Kick-off: throwable scouting robot on whegs

Police entry teams need to see and talk inside a building before anyone goes in. They want a radio-controlled robot on whegs (wheels made of spokes) that can be thrown through a door or sent up a stair, and that drives whichever way up it lands. We plan 40 a year. The operator's control unit is a separate project.

What it must do:

- Weigh no more than 4.65 kg with its battery, so that one gloved hand can carry and throw it. The place it is held by takes a pull of 150 N.
- Fit a vehicle locker of 750 x 410 x 230 mm, ready to run.
- Survive a drop of 1.5 m onto a hard floor.
- Climb indoor stairs with a rise of 180 mm and a tread of 280 mm without tipping over backward.
- Drive at 0.3 m/s or more on the level, and turn on the spot.
- Run for 3 h at a mean draw of 25 W. The battery is changed in the field without tools.
- Keep control and live video over 90 m in clear sight and 30 m indoors.
- Show the view ahead and behind, in the dark too.
- Carry the team's own phone for two-way speech: 147 x 72 x 8 mm, 0.25 kg. It must come out quickly, and other phones up to 165 x 80 mm may follow.
- Take a jammed wheg without damage to the drive.

It works in dry buildings with dust and grit. No ingress rating is asked for.

We are a small robot maker with a general workshop. We can turn, mill, print, cut sheet, weld, bend and bond, and we have the usual outside suppliers for mouldings, castings, extrusions, springs, rubber, textiles, finishing, circuit boards and catalogue parts.

# The design

**What the fall and the stair demand**

1. **Landing load.** A fall of 4.65 kg brings 4.65 x 9.81 x 1.5 = 68 J. If four whegs fold through 40 mm, each carries 68 / (4 x 0.04) = 430 N in the mean. I design for 860 N at the peak and 215 N sideways. The 40 mm is an assumption to test.

2. **Two hinged sections, four axles.** Stair edges lie √(180² + 280²) = 333 mm apart. The first and last axles are 379.5 mm apart, so the robot spans two edges. One rigid body would be simpler, but it would teeter at the top of the flight. A free hinge of 20° each way lets each section follow its own surface.

**Fitting eight whegs into the locker**

3. **Overlapping sweeps.** The front pair has three spokes and a 202 mm tip circle, larger than the riser. The others have six spokes and circles of 170, 176 and 170 mm. End to end these take 718 mm, and a tail handle brings that past 750. So the sweeps overlap in separate planes: pairs 1 and 3 run inboard, pairs 2 and 4 outboard on side blocks, with 7 to 8 mm between the planes. At full bend, pair 3's hub caps clear pair 2's feet by 118.8 - 85 - 30 = 3.8 mm.

4. **Whegs as tyres and springs.** They are TPU of 95 Shore A, with 12 mm necks and 28 mm feet. Each is two hollow halves routed from plate and welded face to face, which leaves 2 mm spoke walls and 5 mm soles. Six lobes key it to a PA12 nave.

**Driving each wheg, and surviving a jam**

5. **One gear motor per wheg.** One motor a side would need belts across the hinge, and one jam would stop that side. Eight motors weigh 8 x 196 g = 1.57 kg, which is the price. Each gives 1.1 N m rated and 2.8 N m peak. Lifting the whole robot on the front feet takes 5.34 x 9.81 x 0.101 = 5.3 N m, and two motors give 5.6 N m at peak.

6. **Slip clutch.** A disc spring presses a phenolic disc with 575 N. It slips at 575 x 2 x 0.3 x 0.010 = 3.5 N m, above the motor's peak and below the gearbox's momentary 6 N m. The wheel screw's washer seats on the hub's metal, which sets the spring.

7. **The axle is the motor housing.** A 32 x 1 mm tube of 7075-T6 crosses the body and holds both motors of a pair. The wheel runs on it in a nylon bush, so the gears carry torque only. On the front section's long axle, the worse of the two, the peak load on both whegs acts 91.5 mm outside the side plates: 860 x 91.5 / 675 = 117 MPa at the slotted middle. Struck fore-and-aft, where the slots weaken it most, it would see up to 308 MPa, as worked out under the drop below. 6061-T6 yields at about 275, 7075-T6 at about 500.

**A body that gives, and lets radio through**

8. **Foam core, thin skins.** A metal box would dent and screen the antennas. Three routed foam layers per section hold the axles, battery and wiring in pockets, under PA12 and polycarbonate skins of 1 to 2 mm. PA12 side plates join the axles to the hinge. Both faces drive, since the whegs reach past the body above and below.

**A hinge that turns about one axis only**

9. **Two pivots, 146 mm apart.** Rubber tubes alone could form the joint, but 1.5° of yaw would use up the 3.8 mm of decision 3. Two 6 mm shoulder screws prevent that. The rigid skins stand 17 mm apart, and rubber lips close this to a 3 mm seam.

10. **Straps as end stops.** One front wheg landing at 430 N, 176.5 mm from the hinge, gives about 75 N m. Three straps on a face hold it at a lever of 34.5 mm: 75 / 0.0345 = 2170 N, or 725 N each. They are glued and pinned to a 4 mm aluminium bar, tenoned into the side plates.
   - Bar at its middle pin hole: (1087 x 73 - 725 x 59) / 207 = 177 MPa. Beside the slots I estimate 290, to be tested. That rules out 6061 and calls for 7075-T6.
   - Tenon in its PA12 mortise: 1087 / (4 x 15) = 18 MPa. Pivot in its lug: 1087 / (6 x 6) = 30 MPa. PA12 bears about 48.

**Power, heat and wires**

11. **Six cells, 22.2 V.** 22.2 x 3.5 = 78 Wh gives 78 / 25 = 3.1 h. Eight drivers limited to 1.15 A draw 9.2 A, and about 9.5 A with the rest. Half the voltage would double that and overload the 15 A board connector. The fuse is 15 A, and the main switch is sunk in the tail.

12. **Heat leaves through the belly.** Foam insulates, so the board stands on an aluminium hatch. Two square tubes with gap pads lead the drivers' heat into it. The motors' heat goes into the axles, whose surface is open to the air through the sleeves' flutes.

13. **Wires cross in two rubber conduits** of 14 mm bore. Rear motor and battery leads take the left one, rear camera and lamp leads the right one. An XT30 plug measures 11.4 mm across its corners, so finished leads pass through, this one first. Plugs differ in pole count wherever a swap would do harm.

**Eyes, voice and hand**

14. **Cameras** with infrared lamps sit in like cases at nose and tail. The phone lies in a drawer with a foam liner; another phone needs only another liner. Two squeezed latches free the drawer.

15. **The tail handle** is a 10 x 20 mm TPU bow. It ends 179 mm behind the last axle, so it props the robot against tipping backward, and it folds in a tail-first landing.

**Making 40 a year without moulds**

- Foam layers, whegs, handle, friction discs: routed.
- Side plates, skins with ribs, naves, drawer, cases: sintered PA12.
- Flat covers, strap bars, heat plate, pressure plates, straps, lips: laser-cut. Flat outlines suffice.
- Motor mounts, hubs, bushes: turned. Axles: sawn, milled, drilled and hard anodised.
- Bought: gear motors, disc springs, circlips, shoulder screws, battery, cameras, lamps, radios, switch, fuse, connectors, fasteners.

**Assembly**

1. Glue the front belly, bottom and middle layers. Build the electronics on the heat plate and screw it in from below.
2. Fit the conduits in their anchors, then the rear base.
3. Fit mounts and hubs to the motors, slide two into each axle and lay the axles in the foam. Plug in the leads.
4. Add the drawer guide, top layers and strap bars. Join the side plates at their pivots and glue them over axles and tenons, with epoxy all round each tenon.
5. Add side blocks, nose and tail, then bumpers, straps, lips, bands, pins and saddles.
6. Lock on the sleeves. Fit wheels, circlips, clutches and caps, then battery, covers and drawer.

For service, a motor comes out through the axle's end once its wheel is off. Four screws free the electronics.

**Check against the brief**

None of the changes called for below is in the model that follows. All of them hold up its release.

- Mass 4.65 kg: **missed**, about 5.3 kg by estimate. Landing loads rise in step, to about 490 N mean a wheg. Gear motors of 0.196 - 0.69 / 8 = 0.11 kg, less an eighth of what the stronger hinge below adds, must be found that turn as fast and still peak at 1.1 x 4.65 x 9.81 x 0.101 / 2 = 2.5 N m, a tenth more than the lift takes, with clutches to suit. If there are none, the buyer must say whether 5.3 kg and that addition will do.
- Locker of 750 x 410 x 230 mm: **met**, 660 x 368 x 202 mm over whegs, caps and handle.
- Drop of 1.5 m: **missed** by the sums, and still **to be tested**. If both whegs of pair 2 were struck fore-and-aft at 860 N, their axle's slotted middle would see about 270 MPa, and 270 x 5.3 / 4.65 = 308 MPa at the present mass, which its 7075-T6 bears. The hinge's 75 N m covers one front wheg at its mean load only, and that only at 4.65 kg: at the present mass it is 490 x 0.1765 = 86 N m. One at its 860 N peak, or two landing together, would bring about 150 N m. That puts 60 MPa on the pivots' lugs, more than PA12 bears, and 2 x 290 = 580 MPa beside the strap bars' slots, where 7075-T6 yields at about 500. The hinge, with its straps and bars, and the side plates must be sized for both front whegs at their peak, 4 x 490 x 0.1765 = 346 N m, probably with metal lugs and thicker bars, which add mass.
- Stairs, and no tipping: **to be tested**, and **missed** by estimate on slippery treads. The torque margin is slim. On slippery treads, at a friction near 0.45, I expect risers of about 150 mm only, so the feet must get softer, grippier soles, to be tested for hold and wear. These must stay within the present tip circles, to keep the 3.8 mm of decision 3.
- Driving either way up: **met**, the whegs reach past both faces. Even between two feet the front ones reach at least 101 x cos 60° = 50 mm from the mid-plane and the others more, the faces 43 mm at most. Landing on its side: not shown. The robot can come to rest on its flat hub caps, with the treads off the floor, so a way to tip it over, by the caps' shape or by the drives, must be worked out before release.
- Speed: **to be tested** under load and on a low battery; unloaded it is 6 x 0.085 x 50 / 60 = 0.42 m/s. Turning on the spot: **to be tested** on grippy floors, with the grippier soles. The sides drive separately, but the outer axles stand 379.5 mm apart on a track of at most 327 mm, so the whegs must scrub sideways.
- 3 h: **to be tested**. The nominal 78 Wh covers 3.1 h at 25 W, which leaves almost nothing for ageing or an early cut-off. What these take must be worked out; if less than 3 x 25 = 75 Wh remains, the battery needs cells of more capacity. Tool-free change: **met**, the cover is held by hook-and-loop tape.
- Radio reach: **to be tested**.
- View ahead: **met**, the front whegs leave the nose camera at least atan(105 / 65) = 58° free to each side. In the dark: **to be tested**, since the colour camera must let the lamp's 850 nm through. View behind: **missed** in part. The rear camera's case has its lens in the upper half, 21.5 mm above the mid-plane, and so shows the horizon over the handle's bow, which reaches 10 mm. The other way up, the lens would sit at 9.5 mm and the bow would hide a band of about 11° from the horizon down. A band from about 6° to 17° below the horizon, or above it when the robot runs inverted, is still hidden. Question to the buyer: may it stay so? In the dark the band begins at about 2°, since the bow also shades the lamp, which sits only 14 mm above the mid-plane.
- Phone: **met** for size and quick removal, with a tray of 170 x 85 mm for phones up to 165 x 80 mm, and 11.3 - 3 = 8.3 mm above the liner's floor for the team's 8 mm. Speech through the front slots, and the latches' hold in a throw, are **to be tested**.
- Handle at 150 N: **to be tested**.
- Jammed wheg: **to be tested** for slip torque. Each motor also has a thermal cut-out.
- Dust: **to be tested**. Only grease and the hub cap keep grit from the bushes.
- Hinge at 75 N m: **to be tested** on the first frame, and at 346 N m once strengthened. The straps' glue and the side plates between the axles have the least margin.

design.py (build123d, millimetres) builds the pieces and their assembly, and ends with product, the parts list, where each made piece names the folder of its shop programs. Its other words: bodies: what moves as one, the first standing still; joins: how the copies of a body hold; joints: a tree, each at 0 in the pose drawn; after: joints that move first; holds_by: the pair that keeps a setting, or hand, or load; lifted: off the floor for this move; rolls: how it runs on the floor; cables: drawn only; order: each copy with the way it comes from, and how far; show: about six seconds of the product at work; comes_out: pulls right out; along: threaded on before the wire is fixed; wobbles: wheels off centre; slings: cloth or cord fast to two bodies; bends: pressed aside as the other moves; limbs: a latch, tab or flap that bends as part of its piece; yearly: how many are made in a year; spec: the ratings, loads, sizes and flows of such a product; drives: what moves each axis; tools: tool points with their payload. Part 1 of 3:

FILE: design.py
"""Eight-wheg throwable stair-climbing scout: two foam-cored sections on four tubular axles, hinged together, with soft whegs behind slip clutches."""
import math

from build123d import *


# ---- Stance. Front sizes count from the middle of the nose face, rear sizes from the hinge axis; z = 0 is the mid-plane.
RIDE = 87.6  # front axle above the floor
PITCH = 1.6  # nose down
DROOP = 4.1  # rear section against the front one
HINGE_Y = 214.5
HINGE_RANGE = 20  # each way from straight
GAP = 8.5  # hinge axis to the end of each section, so that rigid skins clear over the range; rubber lips close it to a seam
AXLE_1, AXLE_2, AXLE_3, AXLE_4 = 38, 172, 78, 203
PHASES = [(-24, -14), (-10, -2), (-24, -13), (-16, -36)]  # left and right spoke of each pair, forward from upright

# ---- Foam core: closed-cell polypropylene foam
FRONT_X, REAR_X, FOAM_Z = 70, 75, 36  # half widths and half height
SEAT_Z = 16  # top of the middle layer, and radius of an axle
BOTTOM_T = 15
BASE_Z = BOTTOM_T - FOAM_Z  # underside of the middle layer
FOAM_R = 4.5  # routed inside corners
RUN_OUT = 6  # an open pocket runs this far past the edge
CHANNEL_X = 12  # half width of the wire channel under the battery
LOOP_T = 1  # each half of the hook-and-loop tape
FRONT_TAPE, REAR_TAPE = (61, 112, 10, 100), (62, 175.5, 20, 130)  # x, y, width, length; the rear ones keep the battery in on an inverted landing
FRONT_PAD_T, REAR_PAD_T = 6, 8  # foam under the covers

WALL, SKIN, SIDE_WALL, SHEET = 2, 1.5, 1.2, 1
EDGE = 0.5  # broken edges and lead-ins
PLAY = 0.2  # a side, between printed pieces
GLUE = 0.1  # a side, in a glued seat
NOSE_X, NOSE_Z = FRONT_X + WALL, FOAM_Z + WALL
FRONT_END = HINGE_Y - GAP
SIDE_X = 106
FRONT_SIDE_Y, FRONT_SIDE_Z = 71.5, 39
CHEEK_Z = 40
SADDLE_Y0, SADDLE_Y1, SADDLE_Z = 46, 106, 43
SADDLE_X, SADDLE_ROOF = REAR_X + WALL, SADDLE_Z - SKIN
SADDLE_LIP = 6
FRAME_Y, TAIL_Y, FRAME_Z = 245, 271, 40.5
NOTCH_W, NOTCH_L = 26, 7  # finger notch of the battery cover
STRINGER_Z, STRINGER_END = 37.5, 230  # the cheeks run on behind the side covers, and tie both axles of a section to the hinge
EAR_R = 26.5  # the nose cheek goes all round the front axle, under the sleeve's flange
OPENING, OPENING_R = (72, 44), 14  # in each cheek, between its axles
BOSS_R = 25.5  # round the axle, inside a side cover

# ---- Nose face
SLOT_X, SLOT_Z0, SLOT_Z1 = 67, 11.5, 29.5
WINDOW_X, WINDOW_H, WINDOW_Z = 34, 31, -7.5
STATUS_X, STATUS_Z, STATUS_PITCH = -61, -11.5, 15
LED_D, LED_FLANGE, LED_L, LED_LEGS, LED_PITCH = 5, 5.8, 8.6, 4, 2.5
STATUS_Y = 8  # back of the lamp rib
STATUS_RIB = 10

# ---- Camera case: a nano camera of 14 x 14 x 16 and an infrared lamp
CASE_X, CASE_H, CASE_BACK, MODULE_L = 36, 34, 17, 9
CAMERA_AT, CAMERA_W, CAMERA_D, CAMERA_RING = (-17, -1.5), 14, 12, 20
LAMP_AT, LAMP_W, LAMP_D, LAMP_BAY = (18, -9), 20, 17, 25
LENS_D, LENS_RISE = 11, 1.2
FENCE_T, FENCE_H = 1.2, 4
CASE_SCREWS = [(-31, -19.5), (32, 5.5)]
LID_HOLE, CAMERA_LEAD, LAMP_LEAD = (30, 7), (-12, -2), (11, -2)  # both leads leave at the back, and their plugs pass the lid
TAIL_CAMERA_Z = 23  # puts the lens above the handle's bow

# ---- Phone drawer
DRAWER_X, DRAWER_Y0, DRAWER_FRONT = 50, 1, 3
PHONE_W, PHONE_L = 85, 170
NEST, LINER_T, LINER_FLOOR = (71, 146), 11, 3  # the liner is cut 1 smaller than the phone, here one of 72 x 147
DRAWER_Z0, DRAWER_Z1, DRAWER_FLOOR = 16.5, 29, 1.2
DRAWER_Y1 = DRAWER_Y0 + DRAWER_FRONT + PHONE_L + WALL
SOUND_X, SOUND_W, SOUND_H, SOUND_Z = 21.5, 21, 6, 22
STUD_PITCH, STUD_D = 41, 7
LATCH_T, LATCH_Y0, LATCH_ROOT, LATCH_BARB, LATCH_RAMP = 2.5, 5, 44, 1.5, 7
LATCH_TURN = 4.2
LATCH_PAD, LATCH_PAD_L = 2.5, 8  # stands proud of the arm's outer side, for a finger
POST_Y = 14  # the latches catch behind the guide's posts
RAIL_Y = 58
TONGUE_Z, TONGUE_H = 21.5, 3
SLIDE_PLAY = 0.3
GUIDE_X, GUIDE_Y1, GUIDE_Z1 = 55, 180, FOAM_Z - FRONT_PAD_T

# ---- Hinge
BAND_Y, BAND_Z = 188, 39.5
BAND_END = SADDLE_Y0 + 4
PIN_PITCH, PIN_Y = 59, 17.2  # across, and each way from the hinge axis
PIN_HEAD, PIN_RISE = 17, 1.8
PIN_D = 6
BAR_W, BAR_T = 18, 4  # aluminium bar under each band, tenoned into both cheeks
BAR_SLOT, BAR_SLOT_PITCH = (17, 10), 21  # lighten the bar between the straps
TENON_W, TENON_L, TENON_R, TENON_LEAD = 12, 16, 2, 1
KNUCKLE_L, LUG_T, LUG_R, LUG_ROOT, FORK_ROOT = 17, 6, 8, 11, 8.5  # the nose cheek's lug turns in the saddle cheek's fork
PIVOT_D, PIVOT_L = 6, 16  # ISO 7379 shoulder screw
FORK_X = REAR_X + LUG_T - PIVOT_L
TENON_X, TENON_Y = FRONT_X + (LUG_T - TENON_L) / 2, GAP + BAR_W - TENON_W / 2  # a mortise is centred on the lug's plane, so that its tenon bears evenly
BLOCK_Z, BLOCK_END, RIB_END = 28, 29.5, SADDLE_Y0  # block round each mortise, and the rib that leads its pull into the cheek
STRAP_W, STRAP_T, STRAP_LEG, STRAP_R, STRAP_FOLD = 19, 1, 17.5, 1.5, 82
BUMPER_T, BUMPER_END, BUMPER_NOTCH = 5, 14, 20  # soft open-cell foam that cushions the last ten degrees
LIP_W, LIP_T = 7, 1.5  # lies on each bumper, flush with the band, and folds inward as the hinge closes
LIP_Z = BAND_Z - LIP_T
CONDUIT_D, CONDUIT_BORE, CONDUIT_L, CONDUIT_Y = 18, 14, 52, 2  # the bore passes every lead with its plug on
ANCHOR_X, ANCHOR_T = 26, 15
ANCHOR_Y = GAP + ANCHOR_T / 2

# ---- Tail
OVERALL_L = 660
HANDLE_X, HANDLE_W, HANDLE_T, HANDLE_R, HANDLE_L = 58, 10, 20, 22, 111
SOCKET_L, SOCKET_ROOM, DOWEL_D, DOWEL_L = 20, 18, 4, 14  # each leg is glued and pinned in a socket of the tail cap
SWITCH_Z, WELL_D, WELL_DEPTH = -19, 29, 5
SWITCH_HOLE, SWITCH_BEZEL, SWITCH_LIP, SWITCH_DEPTH, SWITCH_BALL, SWITCH_TIP = 23, 26, 2.2, 17, 19.2, 10
SWITCH_TAB_X, SWITCH_TAB, SWITCH_TAB_L = 3.5, 6.3, 8

# ---- Wheel drive. z runs outward along the axle from the skin; x points to the tail.
AXLE_D, AXLE_WALL, AXLE_END = 2 * SEAT_Z, 1, 56.5  # one drawn tube goes right across, and holds both motors of a pair
WAY_W, WAY_H, WAY_WALL, WAY_SIDE = 36, 17, 1, 18  # lined wire way through the middle of each axle
MOTOR_Z = 45  # gearbox face
GEAR_D, GEAR_L, CAN_D, CAN_L = 28, 33, 27.7, 47
SHAFT_D, SHAFT_FLAT, SHAFT_L, FLAT_L = 6, 2.5, 16, 12
PILOT_D, PILOT_H, MOTOR_PCD, MOTOR_TAP = 16, 2, 22, 5  # face of the 28 mm gearbox
TERMINAL_R, TERMINAL_L = 9, 6
MOUNT_D, MOUNT_T, MOUNT_CUP, MOUNT_PILOT = 29.8, 6, 28, 16.1
GROOVE_Z, GROOVE_D, GROOVE_W, GROOVE_LAND = 59, 30.3, 1.6, 2.6  # for a DIN 471 circlip of 32
RING_T, RING_B, RING_LUG, RING_LUG_W, RING_GAP, RING_HOLE = 1.5, 3.6, 5.2, 5, 4.7, 2.5  # that circlip
MOUNT_END = GROOVE_Z + GROOVE_W + GROOVE_LAND
FIX_Z, FIX_HEAD, FIX_SINK, FIX_RELIEF = MOTOR_Z + MOUNT_T / 2, 6.72, 0.4, 5.6  # two ISO 10642 M3 hold the mount, sunk below the axle's surface
FLANGE_D, FLANGE_T = 54, 6
PEG_R, PEG_D = 21.5, 4  # lead the motor's torque into the cheek or side cover
SLEEVE_D, SLEEVE_L = 40, 30
FLUTE_W, FLUTE_DEPTH, VENT_L = 6, 1.2, 18  # each flute is open to the axle, which cools the motor
PAD_R, PAD_W = 22.5, 12
LOCK_ZS, LOCK_ANGLE, LOCK_L = (9.5, 24.5), 120, 6
LOCK_HOLE, LOCK_SEAT, LOCK_TIP = 2, 3.4, 15.4  # countersunk seats of the lock screws in the axle
BUSH_D, BUSH_BORE, BUSH_FLANGE, BUSH_LIP, BUSH_END = 35, 32.25, 40, 1.5, GROOVE_Z - PLAY  # the wheel runs on the axle, so the gears take torque only

# ---- Slip clutch. The spring's 575 N on two faces of 10 mean radius, at a friction of 0.3, let go at 3.5 N m.
HUB_D, HUB_Z0, HUB_BORE = 15, MOTOR_Z + SHAFT_L - FLAT_L, FLAT_L
SET_Z, SET_L = 54, 5
CLUTCH_D, CLUTCH_Z, HUB_FLANGE, DISC_T, PRESS_T = 27, 64, 2, 3, 1.5
SPIGOT_D, SPIGOT_AF = 12, 10
SPRING_D, SPRING_BORE, SPRING_T, SPRING_FREE, SPRING_SQUEEZE = 25, 12.2, 0.7, 1.6, 0.6  # DIN 2093 C 25
PRESS_Z = CLUTCH_Z + DISC_T
HUB_Z1 = PRESS_Z + PRESS_T + SPRING_FREE - SPRING_SQUEEZE  # the washer seats here, on metal, and so sets the spring
FLAT_Z = PRESS_Z - EDGE
DOG_W, DOG_R, DOG_FILLET, FLOAT = 10, 23.5, 2, 0.4  # three dogs of the friction disc float in the nave's jaws

FRONT_WHEG = (101, 3, 50, 25)
NARROW_WHEG = (85, 6, 48, 19)
WIDE_WHEG = (88, 6, 37, 32)
NAVE_R = 30.5
FOOT_L, TOE_W, NECK_W, TAPER, TOE_R = 21, 28, 12, 12, 1.5
INSIDE_R = 3.2  # routed inside corners
SHELL, TREAD, HOLLOW_R = 2, 5, 26.5  # walls of the spokes, soles of the feet, and where the hollows begin
COLLAR_D, COLLAR_Z = 52, 30.5
NAVE_WALL, BARREL_D, LOBE_R, LOBE_AT, WEB_T = 1.8, 48, 4, 22, 3.5  # six lobes key the wheg
BARREL_BORE = BARREL_D - 2 * NAVE_WALL
JAW_R, JAW_T, JAW_Z = 20.6, 2.4, 61.5
PORT_W, PORT_L, PORT_DEPTH = 12, 4.5, 3  # takes the cap's barbs
CAP_R, CAP_T, CAP_FACETS = 30, 11, 16
CLIP_W, CLIP_T, CLIP_BARB, CLIP_BACK, CLIP_TIP, CAP_PILOT, CAP_PILOT_W = 10, 1.3, 0.8, 60, 2.5, 2.5, 5

# ---- Electronics and supply
BAY_X, BAY_Y, BAY_L = 58, 106, 80
PLATE_W, PLATE_L, PLATE_T = 124, 104, 1.5  # closes the bay from below, and comes out with board and radios
PLATE_HOLES, BOSS_D, BOSS_H = (80, 94), 8, 5
PLATE_TOP = -FOAM_Z - SKIN
BOARD_W, BOARD_L, BOARD_T, BOARD_R = 104, 68, 1.6, 3
BOARD_HOLES, STANDOFF_H, STANDOFF_AF = (94, 58), 12, 5.5
BOARD_Z = PLATE_TOP + STANDOFF_H
RADIO_X, TRANSMITTER, RECEIVER = 22, (36, 22, 6), (30, 18, 5)
ANTENNA, ANTENNA_Y, ANTENNA_Z = (1, 34, 14), 122, 5
XH_PITCH, XH_DEPTH, XH_H, XH_OFF, XH_PLUG, XH_DRILL = 2.5, 5.75, 7, 0.525, 10, 1  # JST XH
XT_PITCH, XT_BODY, XT_H, XT_PLUG, XT_DRILL = 5, (10.2, 5.2), 9, 16, 1.8  # XT30
ROW, DRIVER_ROW = 28, 17
SINK_L, SINK_W, SINK_WALL = 88, 10, 1  # square tubes under both rows of drivers, with a gap pad on each
MOTOR_SOCKETS = [(-34, -ROW), (34, -ROW), (-38, ROW), (38, ROW), (-28, ROW), (16, ROW), (-18, ROW), (6.5, ROW)]
LAMP_SOCKETS = [(12, -ROW), (27, ROW)]
SIGNAL_SOCKETS = {"status": (-19, -ROW), "front camera": (-3, -ROW), "rear camera": (40, 5), "transmitter": (-36, -4), "receiver": (36, -6)}
# Only leads with the same supply on the same pins share a pole count, so that a swapped lead does no harm
POLES = {"motor": 2, "lamp": 3, "front camera": 4, "rear camera": 4, "receiver": 4, "status": 5, "transmitter": 6}
XH_NAMES = {2: "Two-pin", 3: "Three-pin", 4: "Four-pin", 5: "Five-pin", 6: "Six-pin"}
XH_SOCKETS = {POLES["motor"]: MOTOR_SOCKETS, POLES["lamp"]: LAMP_SOCKETS,
              **{POLES[name]: [at for other, at in SIGNAL_SOCKETS.items() if POLES[other] == POLES[name]] for name in SIGNAL_SOCKETS}}
POWER_SOCKET = (-6, ROW)
BATTERY, BATTERY_Y, BATTERY_Z0, BATTERY_GRIP = (57, 70, 37), 145, -9, 0.2  # six 18650 cells, gripped by the foam
BATTERY_END = BATTERY_Y + BATTERY[1] / 2
XT60, XT60_PITCH, XT60_SHROUD, XT60_Z, XT60_GRIP = (16, 8), 7.2, 8, 20.5, 0.05
FUSE_AT, FUSE_BODY, FUSE_LEADS = (-35, 232, 12), (22, 20, 12), 10
HATCH_X, HATCH_Y0, HATCH_Y1 = 48, 109, 244.5

M3, M4 = 3.4, 4.5  # clearance holes
UP = (Align.CENTER, Align.CENTER, Align.MIN)
DOWN = (Align.CENTER, Align.CENTER, Align.MAX)
SIDES = (-1, 1)


def block(x0, x1, y0, y1, z0, z1):
    """A box between limits, to add to or take from the part being built."""
    return Solid.make_box(x1 - x0, y1 - y0, z1 - z0, Plane((x0, y0, z0)))


def face_at(y):
    """A sketch plane across the body at y; its x and y are the body's x and z, and it extrudes toward the nose."""
    return Plane.XZ.offset(-y)


# ======================================================================== foam
def pair(x0, x1, *rest):
    """A pocket and its mirror image."""
    return [(x0, x1, *rest), (-x1, -x0, *rest)]


def pin_row(y):
    return [(k * PIN_PITCH, y) for k in (-1, 0, 1)]


def tape_rebates(x, y, width, length):
    return pair(x - width / 2 - 1, x + width / 2 + 1, y - length / 2 - FOAM_R, y + length / 2 + FOAM_R, FOAM_Z - 2 * LOOP_T)


def socket_notches(floor):
    return pair(HANDLE_X - SOCKET_ROOM / 2, HANDLE_X + SOCKET_ROOM / 2, REAR_END - SOCKET_L - FOAM_R, REAR_END + RUN_OUT, floor)


def axle_slots(half_width, *ys):
    return [(-half_width, half_width, y - SEAT_Z, y + SEAT_Z, -SEAT_Z) for y in ys]


# A routed layer: its blank (x0, x1, y0, y1, z0, z1), named pockets (x0, x1, y0, y1, floor) from the top or the underside, and named holes (x, y, d, floor).
NOSE_BACK = AXLE_1 - SEAT_Z
STATUS_EDGE = STATUS_X + STATUS_RIB / 2 + 2
REAR_END = TAIL_Y - WALL
CASE_FRONT, CASE_SEAT = REAR_END - (NOSE_BACK - WALL), TAIL_CAMERA_Z + WINDOW_Z - CASE_H / 2
WELL_X = WELL_D / 2 + WALL + EDGE
OPEN_FRONT, OPEN_REAR = FRONT_X + RUN_OUT, REAR_X + RUN_OUT
FRONT_REBATE, REAR_REBATE = (-OPEN_FRONT, OPEN_FRONT, FRONT_END - BAR_W, FRONT_END + RUN_OUT), (-OPEN_REAR, OPEN_REAR, GAP - RUN_OUT, GAP + BAR_W)
FRONT_NOTCH, REAR_NOTCH = (TENON_X - EDGE, OPEN_FRONT, HINGE_Y - RIB_END - EDGE, FRONT_END + RUN_OUT), (TENON_X - EDGE, OPEN_REAR, GAP - RUN_OUT, RIB_END + EDGE)
FRONT_BOTTOM = {
    "blank": (-FRONT_X, FRONT_X, WALL, FRONT_END, -FOAM_Z, BASE_Z),
    "underside": {"rebate for the strap bar": [(*FRONT_REBATE, BAR_T - FOAM_Z)], "notches for the mortise blocks": pair(*FRONT_NOTCH, EDGE - BLOCK_Z)},
    "pockets": {
        "camera pocket": [(-CASE_X, CASE_X, -RUN_OUT, NOSE_BACK, WINDOW_Z - CASE_H / 2)],
        "status lamp pocket": [(-OPEN_FRONT, STATUS_EDGE, -RUN_OUT, NOSE_BACK, STATUS_Z - STATUS_PITCH - STATUS_RIB / 2 - EDGE)],
        "electronics bay": [(-BAY_X, BAY_X, BAY_Y - BAY_L / 2, BAY_Y + BAY_L / 2, -FOAM_Z)]},
    "holes": {"room for the belly's bosses": [(s * PLATE_HOLES[0] / 2, BAY_Y + t * PLATE_HOLES[1] / 2, BOSS_D, -FOAM_Z) for t in SIDES for s in SIDES]}}
REAR_BOTTOM = {
    "blank": (-REAR_X, REAR_X, GAP, REAR_END, -FOAM_Z, BASE_Z),
    "underside": {"rebate for the strap bar": [(*REAR_REBATE, BAR_T - FOAM_Z)], "notches for the mortise blocks": pair(*REAR_NOTCH, EDGE - BLOCK_Z)},
    "pockets": {
        "wire pocket": [(-WELL_X, WELL_X, AXLE_4 + CHANNEL_X, REAR_END, SWITCH_Z - SWITCH_TAB)],
        "switch pocket": [(-WELL_X, WELL_X, FRAME_Y - FOAM_R, REAR_END + RUN_OUT, -FOAM_Z)],
        "notches for the handle's sockets": socket_notches(-FOAM_Z)}}
FRONT_MIDDLE = {
    "blank": (-FRONT_X, FRONT_X, WALL, FRONT_END, BASE_Z, SEAT_Z),
    "pockets": {
        "finger wells": [(-OPEN_FRONT, OPEN_FRONT, -RUN_OUT, AXLE_1, SLOT_Z0)],
        "axle slots": axle_slots(OPEN_FRONT, AXLE_1, AXLE_2),
        "camera pocket": [(-CASE_X, CASE_X, -RUN_OUT, NOSE_BACK, BASE_Z)],
        "status lamp pocket": [(-OPEN_FRONT, STATUS_EDGE, -RUN_OUT, NOSE_BACK, BASE_Z)],
        "electronics bay": [(-BAY_X, BAY_X, BAY_Y - BAY_L / 2, BAY_Y + BAY_L / 2, BASE_Z)],
        "wire channels": [(STATUS_X, 0, STATUS_Y + LED_LEGS, AXLE_1, -SEAT_Z), (-ANCHOR_X, ANCHOR_X, AXLE_1, BAY_Y - BAY_L / 4, -SEAT_Z)],
        "anchor slot": [(-ANCHOR_X, ANCHOR_X, BAY_Y + BAY_L / 4, FRONT_END + RUN_OUT, -SEAT_Z)]}}
REAR_MIDDLE = {
    "blank": (-REAR_X, REAR_X, GAP, REAR_END, BASE_Z, SEAT_Z),
    "pockets": {
        "axle slots": axle_slots(OPEN_REAR, AXLE_3, AXLE_4),
        "anchor slot": [(-ANCHOR_X, ANCHOR_X, GAP - RUN_OUT, AXLE_3, -SEAT_Z)],
        "notches for the forks": pair(FORK_X - WALL, OPEN_REAR, GAP - RUN_OUT, GAP + FORK_ROOT + WALL, -SEAT_Z),
        "wire channels": [(-CHANNEL_X, CHANNEL_X, AXLE_3, AXLE_4, -SEAT_Z), (-CHANNEL_X, CHANNEL_X, BATTERY_END - 2 * FOAM_R, FRAME_Y, BASE_Z)],
        "battery pocket": [(BATTERY_GRIP - BATTERY[0] / 2, BATTERY[0] / 2 - BATTERY_GRIP, BATTERY_END - BATTERY[1], BATTERY_END, BATTERY_Z0)],
        "fuse pocket": [(FUSE_AT[0] - FUSE_BODY[0] / 2, 0, AXLE_4, FUSE_AT[1] + FUSE_BODY[1] / 2, FUSE_AT[2] - FUSE_BODY[2] / 2)],
        "camera pocket": [(-CASE_X, CASE_X, CASE_FRONT, REAR_END + RUN_OUT, CASE_SEAT)],
        "switch pocket": [(-WELL_X, WELL_X, AXLE_4 + CHANNEL_X, REAR_END + RUN_OUT, BASE_Z)],
        "notches for the handle's sockets": socket_notches(BASE_Z)}}
FRONT_TOP = {
    "blank": (-FRONT_X, FRONT_X, POST_Y + WALL, FRONT_END, SEAT_Z, FOAM_Z),
    "pockets": {
        "tape rebates": tape_rebates(*FRONT_TAPE),
        "rebate for the strap bar": [(*FRONT_REBATE, FOAM_Z - BAR_T)],
        "notches for the mortise blocks": pair(*FRONT_NOTCH, BLOCK_Z - EDGE),
        "drawer channel": [(-GUIDE_X, GUIDE_X, POST_Y - RUN_OUT, GUIDE_Y1, SEAT_Z)]}}
REAR_TOP = {
    "blank": (-REAR_X, REAR_X, GAP, REAR_END, SEAT_Z, FOAM_Z),
    "pockets": {
        "tape rebates": tape_rebates(*REAR_TAPE),
        "rebate for the strap bar": [(*REAR_REBATE, FOAM_Z - BAR_T)],
        "notches for the mortise blocks": pair(*REAR_NOTCH, BLOCK_Z - EDGE),
        "finger scoop": [(-NOTCH_W / 2, NOTCH_W / 2, SADDLE_Y1 - 2 * FOAM_R, BATTERY_Y, FOAM_Z - REAR_PAD_T)],
        "battery hatch": [(-HATCH_X, HATCH_X, HATCH_Y0, HATCH_Y1, SEAT_Z)],
        "camera notch": [(-CASE_X, CASE_X, HATCH_Y1 - 2 * FOAM_R, REAR_END + RUN_OUT, SEAT_Z)],
        "notches for the handle's sockets": socket_notches(SEAT_Z)}}
TRAY_Y, TRAY_Z = DRAWER_Y0 + DRAWER_FRONT, DRAWER_Z0 + DRAWER_FLOOR
LINER = {
    "blank": (-PHONE_W / 2, PHONE_W / 2, TRAY_Y, TRAY_Y + PHONE_L, TRAY_Z, TRAY_Z + LINER_T),
    "pockets": {
        "nest for the phone": [(-NEST[0] / 2, NEST[0] / 2, TRAY_Y + (PHONE_L - NEST[1]) / 2, TRAY_Y + (PHONE_L + NEST[1]) / 2, TRAY_Z + LINER_FLOOR)],
        "sound ways": pair(SOUND_X - SOUND_W / 2, SOUND_X + SOUND_W / 2, TRAY_Y - RUN_OUT, TRAY_Y + (PHONE_L - NEST[1]) / 2 + RUN_OUT, TRAY_Z + LINER_FLOOR)}}


def extension(y0, y1, half_height, core_x, knuckle):
    """The foam inside a side cover that reaches from y0 to y1 about its axle; it ends short of a knuckle at the front (-1) or the rear (1)."""
    z0, window = core_x + WALL - SIDE_X, BOSS_R + EDGE
    y0, y1 = y0 + (BLOCK_END + EDGE - GAP if knuckle < 0 else SIDE_WALL), y1 - (RIB_END + EDGE - GAP if knuckle > 0 else SIDE_WALL)
    return {"blank": (y0, y1, SIDE_WALL - half_height, half_height - SIDE_WALL, z0, -SIDE_WALL),
            "pockets": {"axle window": [(-window, window, -window, window, z0)]} if y0 < 0 else {}}


FRONT_SIDE = (FRONT_SIDE_Y - AXLE_2, FRONT_END - AXLE_2, FRONT_SIDE_Z, FRONT_X, 1)
REAR_SIDE = (SADDLE_Y1 - AXLE_4, TAIL_Y - AXLE_4, FRAME_Z, REAR_X, 0)
HINGE_SIDE = (GAP, SADDLE_Y0, CHEEK_Z, REAR_X, -1)


def routed(layer):
    bottom, top = layer["blank"][4:]
    with BuildPart() as foam:
        add(block(*layer["blank"]))
        for side, face in (("pockets", top), ("underside", bottom)):
            for x0, x1, y0, y1, floor in sum(layer.get(side, {}).values(), []):
                with BuildSketch(Plane.XY.offset(face)) as pocket:
                    with Locations(((x0 + x1) / 2, (y0 + y1) / 2)):
                        RectangleRounded(x1 - x0, y1 - y0, FOAM_R)
                extrude(pocket.sketch, amount=floor - face, mode=Mode.SUBTRACT)
        for x, y, d, floor in sum(layer.get("holes", {}).values(), []):
            with Locations((x, y, floor)):
                Cylinder(d / 2, top - floor, align=UP, mode=Mode.SUBTRACT)
    return foam.part


def make_phone_liner():
    return routed(LINER)


def make_front_middle_layer():
    return routed(FRONT_MIDDLE)


def make_rear_middle_layer():
    return routed(REAR_MIDDLE)


def make_front_top_layer():
    return routed(FRONT_TOP)


def make_rear_top_layer():
    return routed(REAR_TOP)


def make_front_extension():
    return routed(extension(*FRONT_SIDE))


def make_rear_extension():
    return routed(extension(*REAR_SIDE))


def make_hinge_extension():
    return routed(extension(*HINGE_SIDE))


def make_front_bottom_layer():
    return routed(FRONT_BOTTOM)


def make_rear_bottom_layer():
    return routed(REAR_BOTTOM)


def cover_pad(half_width, y0, y1, thickness):
    with BuildPart() as pad:
        with BuildSketch(Plane.XY.offset(FOAM_Z - thickness)):
            with Locations((0, (y0 + y1) / 2)):
                RectangleRounded(2 * (half_width - EDGE), y1 - y0 - 2 * EDGE, FOAM_R)
        extrude(amount=thickness)
    return pad.part


def make_front_cover_pad():
    return cover_pad(GUIDE_X, AXLE_1, GUIDE_Y1, FRONT_PAD_T)


def make_rear_cover_pad():
    return cover_pad(HATCH_X, SADDLE_Y1 + NOTCH_L, HATCH_Y1, REAR_PAD_T)


def make_conduit_anchor():
    with BuildPart() as anchor:
        with BuildSketch():
            Rectangle(2 * ANCHOR_X, 2 * SEAT_Z)
            SlotCenterToCenter(CONDUIT_D, CONDUIT_D, mode=Mode.SUBTRACT)
        extrude(amount=ANCHOR_T / 2, both=True)
    return anchor.part


def make_bumper():
    with BuildPart() as bumper:
        add(block(-SIDE_X, SIDE_X, EDGE, LIP_Z, 0, BUMPER_T))
        with BuildSketch():  # room for conduits and lugs, and notches for the straps' loops
            RectangleRounded(2 * (SIDE_X - BUMPER_END), 2 * SEAT_Z, 2)
            with Locations(*pin_row(LIP_Z)):
                RectangleRounded(STRAP_W + 2, 2 * (LIP_Z - BUMPER_NOTCH), 2)
        extrude(amount=BUMPER_T, mode=Mode.SUBTRACT)
    return bumper.part


def make_hinge_lip():
    with BuildPart() as lip:
        Box(2 * SIDE_X, LIP_W, LIP_T, align=UP)
    return lip.part


# ======================================================================== skins
def axle_holes():
    """For an axle and its sleeve's pegs; x points to the tail."""
    with BuildSketch() as holes:
        Circle(AXLE_D / 2 + PLAY)
        with PolarLocations(PEG_R, 3, 60):
            Circle(PEG_D / 2 + SLIDE_PLAY)
    return holes.sketch


def make_nose_cap():
    with BuildPart() as cap:
        add(block(-NOSE_X, NOSE_X, 0, AXLE_1, -NOSE_Z, NOSE_Z))
        chamfer(cap.edges().filter_by(lambda e: e.center().Y < AXLE_1 - 1), EDGE)
        add(block(-FRONT_X, FRONT_X, WALL, AXLE_1, -FOAM_Z, FOAM_Z), mode=Mode.SUBTRACT)
        with BuildSketch(face_at(STATUS_Y)):  # rib for the status lamps
            with Locations((STATUS_X, STATUS_Z)):
                SlotCenterToCenter(2 * STATUS_PITCH, STATUS_RIB, rotation=90)
        extrude(amount=STATUS_Y - WALL)
        with BuildSketch(face_at(STATUS_Y)):
            with Locations((STATUS_X, STATUS_Z)):
                with GridLocations(0, STATUS_PITCH, 1, 3):
                    Circle(LED_D / 2 + PLAY / 2)
            with Locations((0, (SLOT_Z0 + SLOT_Z1) / 2)):
                Rectangle(2 * SLOT_X, SLOT_Z1 - SLOT_Z0)
            with Locations((0, WINDOW_Z)):
                Rectangle(2 * WINDOW_X, WINDOW_H)
        extrude(amount=STATUS_Y, mode=Mode.SUBTRACT)
        with BuildSketch(Plane.YZ):  # notches for the cheeks' ears
            with Locations((AXLE_1, 0)):
                Circle(EAR_R + GLUE)
        extrude(amount=NOSE_X, both=True, mode=Mode.SUBTRACT)
    return cap.part


def lug(hinge, way):
    """A hinge lug about x = hinge, on a section that lies that way from it."""
    with BuildSketch() as outline:
        with Locations((hinge, 0)):
            Circle(LUG_R)
            Polygon(*[(0, -LUG_R), (way * GAP, -LUG_ROOT), (way * GAP, LUG_ROOT), (0, LUG_R)][::way], align=None)
    return outline.sketch


def cheek_holes(hinge, second_axle):
    with BuildSketch() as holes:
        add(axle_holes())
        with Locations((second_axle, 0)):
            Circle(AXLE_D / 2 + PLAY)
        with Locations((second_axle - SEAT_Z - OPENING_R - OPENING[0] / 2, 0)):
            RectangleRounded(*OPENING, OPENING_R)
        with Locations((hinge, 0)):
            Circle(PIVOT_D / 2 + GLUE)
    return holes.sketch


def mortise_blocks(skin_x, cover_z, outer_rib):
    """A cheek's blocks for both strap bars, under a side cover of that half height; x counts from the hinge axis."""
    inner, outer, roof = TENON_X - skin_x, TENON_X + TENON_L - skin_x, cover_z - SIDE_WALL - SLIDE_PLAY
    with BuildPart() as blocks:
        add(block(GAP, BLOCK_END, BLOCK_Z, roof, inner, outer))
        with BuildSketch(face_at(roof)):
            Polygon((BLOCK_END, inner), (RIB_END, -WALL), (RIB_END, 0), (BLOCK_END, outer if outer_rib else 0), align=None)
        extrude(amount=roof - FOAM_Z + BAR_T)
        add(block(GAP, RIB_END, FOAM_Z, roof, inner, -WALL), mode=Mode.SUBTRACT)  # under band and strap it is flush with the bar
        mirror(about=Plane.XZ)
    return blocks.part


def mortises(skin_x):
    """Room for both tenons, with lead-ins at the mouth and where the roof begins; x counts from the hinge axis."""
    width, height = TENON_W + 2 * GLUE, BAR_T + 2 * GLUE
    mouth = Plane((TENON_Y, FOAM_Z - BAR_T / 2, TENON_X - skin_x))
    with BuildPart() as room:
        with BuildSketch(mouth):
            Rectangle(width, height)
        extrude(amount=TENON_L)
        with BuildSketch(mouth):
            Rectangle(width + 2 * TENON_LEAD, height + 2 * TENON_LEAD)
        extrude(amount=TENON_LEAD, taper=45)
        with BuildSketch(Plane.YZ.offset(TENON_Y)):
            with Locations((FOAM_Z + GLUE, -WALL)):
                Polygon((0, 0), (EDGE, 0), (0, EDGE), align=None)
        extrude(amount=width / 2, both=True)
        mirror(about=Plane.XZ)
    return room.part


def make_nose_cheek():
    """Side plate of the front section."""
    hinge, end = HINGE_Y - AXLE_1, FRONT_END - AXLE_1
    with BuildPart() as cheek:
        add(block(0, end, -STRINGER_Z, STRINGER_Z, -WALL, 0))
        Cylinder(EAR_R, WALL, align=DOWN)
        add(block(end - KNUCKLE_L, end, -STRINGER_Z, STRINGER_Z, -WALL, LUG_T - WALL))
        with BuildSketch(Plane.XY.offset(-WALL)):
            add(lug(hinge, -1))
        extrude(amount=LUG_T)
        with Locations(Pos(hinge, 0, 0) * Rot(0, 0, 180)):
            add(mortise_blocks(NOSE_X, FRONT_SIDE_Z, outer_rib=True))
            add(mortises(NOSE_X), mode=Mode.SUBTRACT)
        extrude(cheek_holes(hinge, AXLE_2 - AXLE_1), amount=PIVOT_L, both=True, mode=Mode.SUBTRACT)
    return cheek.part


def make_saddle_cheek():
    """Side plate of the rear section."""
    hinge, end, fork = -AXLE_3, GAP - AXLE_3, FORK_X - SADDLE_X
    with BuildPart() as cheek:
        add(block(end, STRINGER_END - AXLE_3, -STRINGER_Z, STRINGER_Z, -WALL, 0))
        chamfer(cheek.edges().filter_by(Axis.Z).group_by(Axis.X)[-1], STRINGER_Z - SEAT_Z)
        add(block(SADDLE_Y0 - AXLE_3, SADDLE_Y1 - AXLE_3, -SADDLE_ROOF, SADDLE_ROOF, -WALL, 0))
        add(block(end, end + KNUCKLE_L, -STRINGER_Z, STRINGER_Z, -WALL, LUG_T - WALL))
        add(block(end, end + FORK_ROOT, -LUG_ROOT, LUG_ROOT, fork, 0))
        with BuildSketch(Plane.XY.offset(fork)):
            add(lug(hinge, 1))
        extrude(amount=PIVOT_L)
        add(block(hinge - GAP, end, -SEAT_Z, SEAT_Z, FRONT_X - SLIDE_PLAY - SADDLE_X, FRONT_X + LUG_T + SLIDE_PLAY - SADDLE_X), mode=Mode.SUBTRACT)
        with Locations((hinge, 0, 0)):
            add(mortise_blocks(SADDLE_X, CHEEK_Z, outer_rib=False))
            add(mortises(SADDLE_X), mode=Mode.SUBTRACT)
        extrude(cheek_holes(hinge, AXLE_4 - AXLE_3), amount=PIVOT_L, both=True, mode=Mode.SUBTRACT)
    return cheek.part


def side_cover(y0, y1, half_height, core_x, knuckle):
    inside, z0 = half_height - SIDE_WALL, core_x - SIDE_X
    with BuildPart() as cover:
        add(block(y0, y1, -half_height, half_height, z0, 0))
        chamfer(cover.edges().filter_by(lambda e: e.center().Z > z0 + 1), EDGE)
        add(block(y0 + SIDE_WALL, y1 - SIDE_WALL, -inside, inside, z0, -SIDE_WALL), mode=Mode.SUBTRACT)
        add(block(y0, y1 if knuckle else y1 - SIDE_WALL, -inside, inside, z0, z0 + WALL), mode=Mode.SUBTRACT)  # over the cheek
        if knuckle:
            end = y1 if knuckle > 0 else y0
            add(block(end - WALL, end + WALL, -inside, inside, z0, z0 + LUG_T + PLAY), mode=Mode.SUBTRACT)
            for low, high in pair(BLOCK_Z - EDGE, inside):  # over the mortise blocks
                add(block(end - WALL, end + WALL, low, high, z0, TENON_X + TENON_L + PLAY - SIDE_X), mode=Mode.SUBTRACT)
        if y0 < 0:
            Cylinder(BOSS_R, WALL, align=DOWN)
            extrude(axle_holes(), amount=-WALL, mode=Mode.SUBTRACT)
    return cover.part


def make_front_side_cover():
    return side_cover(*FRONT_SIDE)


def make_rear_side_cover():
    return side_cover(*REAR_SIDE)


def make_hinge_side_cover():
    return side_cover(*HINGE_SIDE)


def make_front_cover():
    with BuildPart() as cover:
        add(block(PLAY - FRONT_X, FRONT_X - PLAY, AXLE_1 + PLAY, BAND_Y - PLAY, FOAM_Z, FOAM_Z + SHEET))
    return cover.part


def make_rear_cover():
    with BuildPart() as cover:
        add(block(PLAY - REAR_X, REAR_X - PLAY, SADDLE_Y1 + PLAY, FRAME_Y - PLAY, FOAM_Z, FOAM_Z + SKIN))
        with BuildSketch(Plane.XY.offset(FOAM_Z)):
            with Locations((0, SADDLE_Y1)):
                SlotOverall(NOTCH_W, 2 * NOTCH_L)
        extrude(amount=SKIN, mode=Mode.SUBTRACT)
    return cover.part


def make_front_belly():
    opening = (2 * (BAY_X - WALL), BAY_L - 2 * WALL, FOAM_R - WALL)
    with BuildPart() as belly:
        add(block(-FRONT_X, FRONT_X, AXLE_1, BAND_Y, -FOAM_Z - SKIN, -FOAM_Z))
        with BuildSketch(Plane.XY.offset(-FOAM_Z)):  # opening and screw holes for the heat plate
            with Locations((0, BAY_Y)):
                RectangleRounded(*opening)
                with GridLocations(*PLATE_HOLES, 2, 2):
                    Circle(M3 / 2)
        extrude(amount=-SKIN, mode=Mode.SUBTRACT)
        with BuildSketch(Plane.XY.offset(-FOAM_Z)):  # rim and bosses
            with Locations((0, BAY_Y)):
                RectangleRounded(2 * BAY_X, BAY_L, FOAM_R)
                RectangleRounded(*opening, mode=Mode.SUBTRACT)
                with GridLocations(*PLATE_HOLES, 2, 2):
                    Circle(BOSS_D / 2)
                    Circle(2, mode=Mode.SUBTRACT)  # M3 heat-set inserts
        extrude(amount=BOSS_H)
    return belly.part


def make_rear_belly():
    with BuildPart() as belly:
        add(block(-REAR_X, REAR_X, SADDLE_Y1, FRAME_Y, -FOAM_Z - SHEET, -FOAM_Z))
    return belly.part


def make_saddle():
    """The raised bar across the third axle."""
    with BuildPart() as saddle:
        add(block(-SADDLE_X, SADDLE_X, SADDLE_Y0, SADDLE_Y1, SADDLE_ROOF, SADDLE_Z))
        chamfer(saddle.edges().group_by(Axis.Z)[-1], EDGE)
        for y in (SADDLE_Y0 + SADDLE_LIP, AXLE_3, SADDLE_Y1 - SKIN):  # ribs that stand on the foam
            add(block(-REAR_X, REAR_X, y, y + SKIN, FOAM_Z, SADDLE_ROOF))
    return saddle.part


def make_tail_cap():
    floor = TAIL_Y - WELL_DEPTH
    with BuildPart() as cap:
        add(block(-REAR_X, REAR_X, FRAME_Y, TAIL_Y, -FRAME_Z, FRAME_Z))
        chamfer(cap.edges().filter_by(Axis.X), EDGE)
        add(block(-REAR_X, REAR_X, FRAME_Y, REAR_END, -FOAM_Z, FOAM_Z), mode=Mode.SUBTRACT)
        add(block(WALL - REAR_X, REAR_X - WALL, FRAME_Y + WALL, REAR_END, WALL - FRAME_Z, FRAME_Z - WALL), mode=Mode.SUBTRACT)
        with BuildSketch(face_at(REAR_END)):  # the handle's sockets, with ribs to both flanges
            with GridLocations(2 * HANDLE_X, 0, 2, 1):
                Rectangle(HANDLE_W + 2 * (GLUE + WALL), HANDLE_T + 2 * (GLUE + WALL))
                Rectangle(WALL, 2 * (FRAME_Z - WALL))
        extrude(amount=SOCKET_L)
        with BuildSketch(face_at(TAIL_Y)):
            with GridLocations(2 * HANDLE_X, 0, 2, 1):
                Rectangle(HANDLE_W + 2 * GLUE, HANDLE_T + 2 * GLUE)
        extrude(amount=SOCKET_L, mode=Mode.SUBTRACT)
        with Locations(*[Pos(s * HANDLE_X, TAIL_Y - SOCKET_L / 2, 0) * Rot(0, 90, 0) for s in SIDES]):
            Cylinder(DOWEL_D / 2 + GLUE, SOCKET_ROOM, mode=Mode.SUBTRACT)
        with BuildSketch(face_at(REAR_END)):  # well that shields the main switch
            with Locations((0, SWITCH_Z)):
                Circle(WELL_D / 2 + WALL)
        extrude(amount=WELL_DEPTH)
        with BuildSketch(face_at(TAIL_Y)):
            with Locations((0, SWITCH_Z)):
                Circle(WELL_D / 2)
            with Locations((0, TAIL_CAMERA_Z + WINDOW_Z)):
                Rectangle(2 * WINDOW_X, WINDOW_H)
        extrude(amount=WELL_DEPTH, mode=Mode.SUBTRACT)
        with BuildSketch(face_at(floor)):
            with Locations((0, SWITCH_Z)):
                Circle(SWITCH_HOLE / 2)
        extrude(amount=WALL, mode=Mode.SUBTRACT)
    return cap.part


def handle_outline():
    bow = HANDLE_L - HANDLE_W / 2
    with BuildSketch() as outline:
        for side, mode in ((HANDLE_W / 2, Mode.ADD), (-HANDLE_W / 2, Mode.SUBTRACT)):
            with Locations((0, -SOCKET_L)):
                edge = Rectangle(2 * (HANDLE_X + side), SOCKET_L + bow + side, align=(Align.CENTER, Align.MIN), mode=mode)
            fillet([v for v in outline.vertices() if abs(v.Y - edge.bounding_box().max.Y) < PLAY], HANDLE_R + side)
    return outline.sketch


def make_tail_handle():
    """Carries and throws the robot, and keeps it from flipping backward on stairs; in a tail-first landing it folds aside, and the whegs take over."""
    with BuildPart() as handle:
        extrude(handle_outline(), amount=HANDLE_T / 2, both=True)
        with Locations(Pos(0, -SOCKET_L / 2, 0) * Rot(0, 90, 0)):
            Cylinder(DOWEL_D / 2, 2 * REAR_X, mode=Mode.SUBTRACT)
    return handle.part


# ======================================================================== hinge
def band(half_width, y0, y1, pin_y, groove):
    with BuildPart() as strip:
        add(block(-half_width, half_width, y0, y1, FOAM_Z, BAND_Z))
        chamfer(strip.edges().group_by(Axis.Z)[-1], EDGE)
        for x, _ in pin_row(0):  # grooves for the straps
            add(block(x - STRAP_W / 2 - EDGE, x + STRAP_W / 2 + EDGE, *groove, FOAM_Z, FOAM_Z + STRAP_T), mode=Mode.SUBTRACT)
        with Locations(*pin_row(pin_y)):
            Cylinder(PIN_D / 2 + GLUE, 2 * BAND_Z, mode=Mode.SUBTRACT)
    return strip.part


def make_front_band():
    return band(FRONT_X, BAND_Y, FRONT_END, HINGE_Y - PIN_Y, (BAND_Y + 1, FRONT_END))


def make_rear_band():
    with BuildPart() as strip:
        add(band(REAR_X, GAP, BAND_END, PIN_Y, (GAP, GAP + STRAP_LEG)))
        add(block(WALL - REAR_X, REAR_X - WALL, GAP + BAR_W + WALL, BAND_END - WALL, FOAM_Z, BAND_Z - SKIN), mode=Mode.SUBTRACT)
    return strip.part


def make_strap_bar():
    """Lies under a band, with the straps glued and pinned between the two; front and rear ones are alike, and y counts from the hinge axis."""
    with BuildPart() as bar:
        with BuildSketch(Plane.XY.offset(FOAM_Z)) as flat:
            with Locations((0, GAP + BAR_W / 2)):
                Rectangle(2 * (TENON_X - PLAY), BAR_W)
            with Locations((0, TENON_Y)):
                Rectangle(2 * (TENON_X + TENON_L), TENON_W)
            fillet([v for v in flat.vertices().group_by(Axis.Y)[1] if abs(v.X) < TENON_X], TENON_R)
            chamfer(flat.vertices().group_by(Axis.X)[0] + flat.vertices().group_by(Axis.X)[-1], EDGE)
            with Locations(*pin_row(PIN_Y)):
                Circle(PIN_D / 2 + GLUE, mode=Mode.SUBTRACT)
            with Locations(*[(s * PIN_PITCH / 2, GAP + BAR_W / 2) for s in SIDES]):
                with GridLocations(BAR_SLOT_PITCH, 0, 2, 1):
                    SlotOverall(*BAR_SLOT, mode=Mode.SUBTRACT)
        extrude(amount=-BAR_T)
    return bar.part


def make_strap_pin():
    """Goes through band, strap and bar, and is glued in the bar."""
    stem = BAND_Z - FOAM_Z + BAR_T
    with BuildPart() as pin:
        with BuildSketch(Plane.XZ):
            with BuildLine():
                Polyline((PIN_HEAD / 2, EDGE), (PIN_HEAD / 2, 0), (PIN_D / 2, 0), (PIN_D / 2, EDGE - stem), (PIN_D / 2 - EDGE, -stem), (0, -stem), (0, PIN_RISE))
                TangentArc((0, PIN_RISE), (PIN_HEAD / 2, EDGE), tangent=(1, 0))
            make_face()
        revolve(axis=Axis.Z)
    return pin.part


STRAP_END = STRAP_LEG - 1  # flat length on each section


def strap_loop(opening):
    """Straight drop, radius and angle of the slack loop, with the hinge open by that angle on the strap's side."""
    fold, half, r = math.radians(STRAP_FOLD), math.radians(opening / 2), STRAP_R + STRAP_T / 2
    taut = GAP + (FOAM_Z + STRAP_T) * math.tan(math.radians(HINGE_RANGE / 2))
    reach = (GAP - r * math.sin(fold)) * math.cos(half) + (FOAM_Z - STRAP_R + r * math.cos(fold)) * math.sin(half)
    turn = fold - half
    drop = (taut - r * fold - reach * turn / math.sin(turn)) / (1 - turn / math.tan(turn))
    return drop, (reach - drop * math.cos(turn)) / math.sin(turn), 2 * math.degrees(turn)


def strap(opening):
    drop, radius, turn = strap_loop(opening)
    with BuildPart() as webbing:
        with BuildLine() as run:
            last = Line((-STRAP_END, 0), (0, 0))
            for r, angle, length in ((STRAP_R + STRAP_T / 2, -STRAP_FOLD, drop), (radius, turn, drop), (STRAP_R + STRAP_T / 2, -STRAP_FOLD, STRAP_END)):
                arc = JernArc(last @ 1, last % 1, r, angle)
                last = Line(arc @ 1, arc @ 1 + (arc % 1) * length)
        with BuildSketch(Plane.YZ.offset(-STRAP_END)):
            Rectangle(STRAP_T, STRAP_W)
        sweep(path=run.line)
        for at, way in ((Vector(GAP - PIN_Y, 0, 0), Vector(1, 0, 0)), (last @ ((PIN_Y - GAP) / STRAP_END), last % 1)):
            with Locations(Plane(at, z_dir=Vector(0, 0, 1).cross(way))):
                Cylinder(PIN_D / 2, 2 * STRAP_T, mode=Mode.SUBTRACT)
    return webbing.part


def make_top_strap():
    return strap(DROOP)


def make_bottom_strap():
    return strap(-DROOP)


def make_conduit():
    """Glued into the front anchor; it slides in the rear one as it bends."""
    with BuildPart() as tube:
        Cylinder(CONDUIT_D / 2, CONDUIT_L)
        Hole(CONDUIT_BORE / 2)
    return tube.part

# ======================================================================== phone drawer
def make_drawer():
    y0, tray = TRAY_Y, PHONE_W / 2 + WALL
    catch = POST_Y + WALL + SLIDE_PLAY
    with BuildPart() as drawer:
        add(block(-DRAWER_X, DRAWER_X, DRAWER_Y0, y0, SLOT_Z0 + EDGE, DRAWER_Z1))
        add(block(-tray, tray, y0, DRAWER_Y1, DRAWER_Z0, DRAWER_Z1))
        with BuildSketch(Plane.XY.offset(TONGUE_Z - TONGUE_H / 2)):  # tongues with a lead-in
            with Locations((0, (LATCH_ROOT + DRAWER_Y1) / 2)):
                tongues = Rectangle(2 * DRAWER_X, DRAWER_Y1 - LATCH_ROOT)
            chamfer(tongues.vertices().group_by(Axis.Y)[-1], 3)
        extrude(amount=TONGUE_H)
        with BuildSketch(Plane.XY.offset(DRAWER_Z0)):  # latch arms, squeezed through the gaps beside the front
            Polygon((DRAWER_X - LATCH_T, LATCH_Y0), (DRAWER_X + LATCH_PAD, LATCH_Y0), (DRAWER_X + LATCH_PAD, LATCH_Y0 + LATCH_PAD_L), (DRAWER_X, LATCH_Y0 + LATCH_PAD_L),
                    (DRAWER_X, catch), (DRAWER_X + LATCH_BARB, catch), (DRAWER_X + LATCH_BARB, catch + 1), (DRAWER_X, catch + LATCH_RAMP),
                    (DRAWER_X, RAIL_Y - SLIDE_PLAY), (tray, RAIL_Y - SLIDE_PLAY), (tray, LATCH_ROOT), (DRAWER_X - LATCH_T, LATCH_ROOT), align=None)
            mirror(about=Plane.YZ)
        extrude(amount=DRAWER_Z1 - DRAWER_Z0)
        add(block(-PHONE_W / 2, PHONE_W / 2, y0, y0 + PHONE_L, TRAY_Z, DRAWER_Z1), mode=Mode.SUBTRACT)
        with BuildSketch(face_at(y0)):  # sound slots for the phone
            with Locations((-SOUND_X, SOUND_Z), (SOUND_X, SOUND_Z)):
                Rectangle(SOUND_W, SOUND_H)
        extrude(amount=DRAWER_FRONT, mode=Mode.SUBTRACT)
        with BuildSketch(face_at(DRAWER_Y0)):
            with Locations((0, (SLOT_Z0 + SLOT_Z1) / 2)):
                with GridLocations(STUD_PITCH, 0, 3, 1):
                    Circle(STUD_D / 2)
        extrude(amount=EDGE)
    return drawer.part


def make_drawer_guide():
    inside, tray = DRAWER_X + SLIDE_PLAY, PHONE_W / 2 + WALL + SLIDE_PLAY
    with BuildPart() as guide:
        with BuildSketch(Plane.XY.offset(SEAT_Z)):
            with Locations((0, (POST_Y + GUIDE_Y1) / 2)):
                frame = Rectangle(2 * GUIDE_X, GUIDE_Y1 - POST_Y)
            fillet(frame.vertices().group_by(Axis.Y)[-1], FOAM_R)
        extrude(amount=GUIDE_Z1 - SEAT_Z)
        add(block(-FRONT_X, FRONT_X, POST_Y, POST_Y + WALL, SEAT_Z, FOAM_Z))  # posts, and a bridge under the nose cap
        add(block(-tray, tray, POST_Y + WALL, DRAWER_Y1 + 1, SEAT_Z, GUIDE_Z1), mode=Mode.SUBTRACT)
        add(block(-inside, inside, POST_Y, POST_Y + WALL, SEAT_Z, SLOT_Z1), mode=Mode.SUBTRACT)
        add(block(-inside - LATCH_T, inside + LATCH_T, POST_Y + WALL, RAIL_Y, SEAT_Z, GUIDE_Z1), mode=Mode.SUBTRACT)
        add(block(-inside, inside, RAIL_Y, DRAWER_Y1 + 1, TONGUE_Z - TONGUE_H / 2 - SLIDE_PLAY, TONGUE_Z + TONGUE_H / 2 + SLIDE_PLAY), mode=Mode.SUBTRACT)
        for s in SIDES:  # the rails are channels, open toward the drawer
            for z0, z1 in ((SEAT_Z, TONGUE_Z - TONGUE_H), (TONGUE_Z + TONGUE_H, GUIDE_Z1)):
                add(block(*sorted((s * tray, s * inside)), RAIL_Y + WALL, DRAWER_Y1, z0, z1), mode=Mode.SUBTRACT)
    return guide.part


# ======================================================================== cameras
CASE_FLOOR, CASE_LEDGE = 2 * WALL, CASE_BACK - MODULE_L


def make_camera_case():
    with BuildPart() as case:
        add(block(-CASE_X, CASE_X, WALL, CASE_BACK, WINDOW_Z - CASE_H / 2, WINDOW_Z + CASE_H / 2))
        add(block(SKIN - CASE_X, CASE_X - SKIN, CASE_FLOOR, CASE_BACK, WINDOW_Z - CASE_H / 2 + SKIN, WINDOW_Z + CASE_H / 2 - SKIN), mode=Mode.SUBTRACT)
        for at, width, barrel in ((CAMERA_AT, CAMERA_W, CAMERA_D), (LAMP_AT, LAMP_W, LAMP_D)):
            with BuildSketch(face_at(CASE_LEDGE + FENCE_H)):  # ledge and fence that locate the module
                with Locations(at):
                    Rectangle(width + 2 * (PLAY + FENCE_T), width + 2 * (PLAY + FENCE_T))
            extrude(amount=CASE_LEDGE + FENCE_H - CASE_FLOOR)
            with BuildSketch(face_at(CASE_LEDGE)):
                with Locations(at):
                    Rectangle(width + 2 * PLAY, width + 2 * PLAY)
            extrude(amount=-MODULE_L, mode=Mode.SUBTRACT)
            with BuildSketch(face_at(CASE_LEDGE)):
                with Locations(at):
                    Circle(barrel / 2 + PLAY)
            extrude(amount=CASE_LEDGE, mode=Mode.SUBTRACT)
        with BuildSketch(face_at(CASE_BACK)):  # screw bosses
            with Locations(*CASE_SCREWS):
                Circle(2.7)
        extrude(amount=CASE_BACK - CASE_FLOOR)
        with BuildSketch(face_at(CASE_BACK)):
            with Locations(*CASE_SCREWS):
                Circle(0.85)
        extrude(amount=7, mode=Mode.SUBTRACT)
        with BuildSketch(face_at(WALL)):  # round and square surrounds, and the seam between them
            with Locations(CAMERA_AT):
                Circle(CAMERA_RING / 2)
            with Locations(LAMP_AT):
                Rectangle(LAMP_BAY, LAMP_BAY)
            with Locations((0, WINDOW_Z)):
                Rectangle(1, WINDOW_H)
        extrude(amount=-1, mode=Mode.SUBTRACT)
    return case.part


def make_camera_lid():
    with BuildPart() as lid:
        with BuildSketch(face_at(CASE_BACK)):
            with Locations((0, WINDOW_Z)):
                Rectangle(2 * CASE_X, CASE_H)
            with Locations((0, CAMERA_LEAD[1])):
                RectangleRounded(*LID_HOLE, 3, mode=Mode.SUBTRACT)
            with Locations(*CASE_SCREWS):
                Circle(1.2, mode=Mode.SUBTRACT)
        extrude(amount=-SKIN)
    return lid.part


def optical_module(width, barrel):
    with BuildPart() as module:
        Box(width, width, MODULE_L, align=DOWN)
        with Locations((0, 0, CASE_LEDGE - WALL)):
            Cylinder(barrel / 2, CASE_LEDGE - WALL, align=DOWN)
            Cylinder(LENS_D / 2, 1, align=DOWN, mode=Mode.SUBTRACT)
    return module.part


def make_camera():
    return optical_module(CAMERA_W, CAMERA_D)


def make_infrared_lamp():
    return optical_module(LAMP_W, LAMP_D)


def make_lens():
    with BuildPart() as lens:
        with BuildSketch(Plane.XZ):
            with BuildLine():
                Polyline((LENS_D / 2, 1), (LENS_D / 2, 0), (0, 0), (0, 1 + LENS_RISE))
                TangentArc((0, 1 + LENS_RISE), (LENS_D / 2, 1), tangent=(1, 0))
            make_face()
        revolve(axis=Axis.Z)
    return lens.part


def make_status_lamp():
    with BuildPart() as led:
        Cylinder(LED_D / 2, LED_L - LED_D / 2, align=UP)
        with Locations((0, 0, LED_L - LED_D / 2)):
            Sphere(LED_D / 2)
        Cylinder(LED_FLANGE / 2, 1, align=UP)
        with GridLocations(LED_PITCH, 0, 2, 1):
            Box(0.5, 0.5, LED_LEGS, align=DOWN)
    return led.part


# ======================================================================== wheel drive
def radial(angle, r, z):
    """A place on an axle or a round piece, its z pointing outward."""
    return Rot(0, 0, angle) * Pos(r, 0, z) * Rot(0, 90, 0)


def axle_seats(skin_x):
    """Place, hole and countersink of every screw that meets an axle."""
    return [(end * radial(angle, AXLE_D / 2, z), *sizes) for s, end in zip(SIDES, flank(Location(), skin_x, 0))
            for angle, z, *sizes in (*[(s * LOCK_ANGLE, z, LOCK_HOLE, LOCK_SEAT) for z in LOCK_ZS], *[(a, FIX_Z, M3, FIX_HEAD + 2 * FIX_SINK) for a in (0, 180)])]


def axle(skin_x):
    """Takes the wheels' loads across the body, and the motors' heat out to the sleeves; it lies along x."""
    with BuildPart() as tube:
        with BuildSketch(Plane.YZ):
            Circle(AXLE_D / 2)
            Circle(AXLE_D / 2 - AXLE_WALL, mode=Mode.SUBTRACT)
        extrude(amount=skin_x + AXLE_END, both=True)
        with BuildSketch(Plane.XZ):
            SlotOverall(WAY_W, WAY_H)
        extrude(amount=AXLE_D, both=True, mode=Mode.SUBTRACT)
        for at, hole, sink in axle_seats(skin_x):
            with Locations(at):
                CounterSinkHole(hole / 2, sink / 2, SHAFT_D, 90)
    return tube.part


def make_front_axle():
    return axle(NOSE_X)


def make_middle_axle():
    return axle(SADDLE_X)


def make_long_axle():
    return axle(SIDE_X)


def make_wire_liner():
    """Keeps the wires off the axle's edges; its sides are open toward both motors."""
    with BuildPart() as liner:
        with BuildSketch(Plane.XZ):
            SlotOverall(WAY_W - 2 * GLUE, WAY_H - 2 * GLUE)
            offset(amount=-WAY_WALL, mode=Mode.SUBTRACT)
        extrude(amount=AXLE_D / 2, both=True)
        with GridLocations(WAY_W, 0, 2, 1):
            Box(WAY_H, WAY_SIDE, WAY_H, mode=Mode.SUBTRACT)
    return liner.part
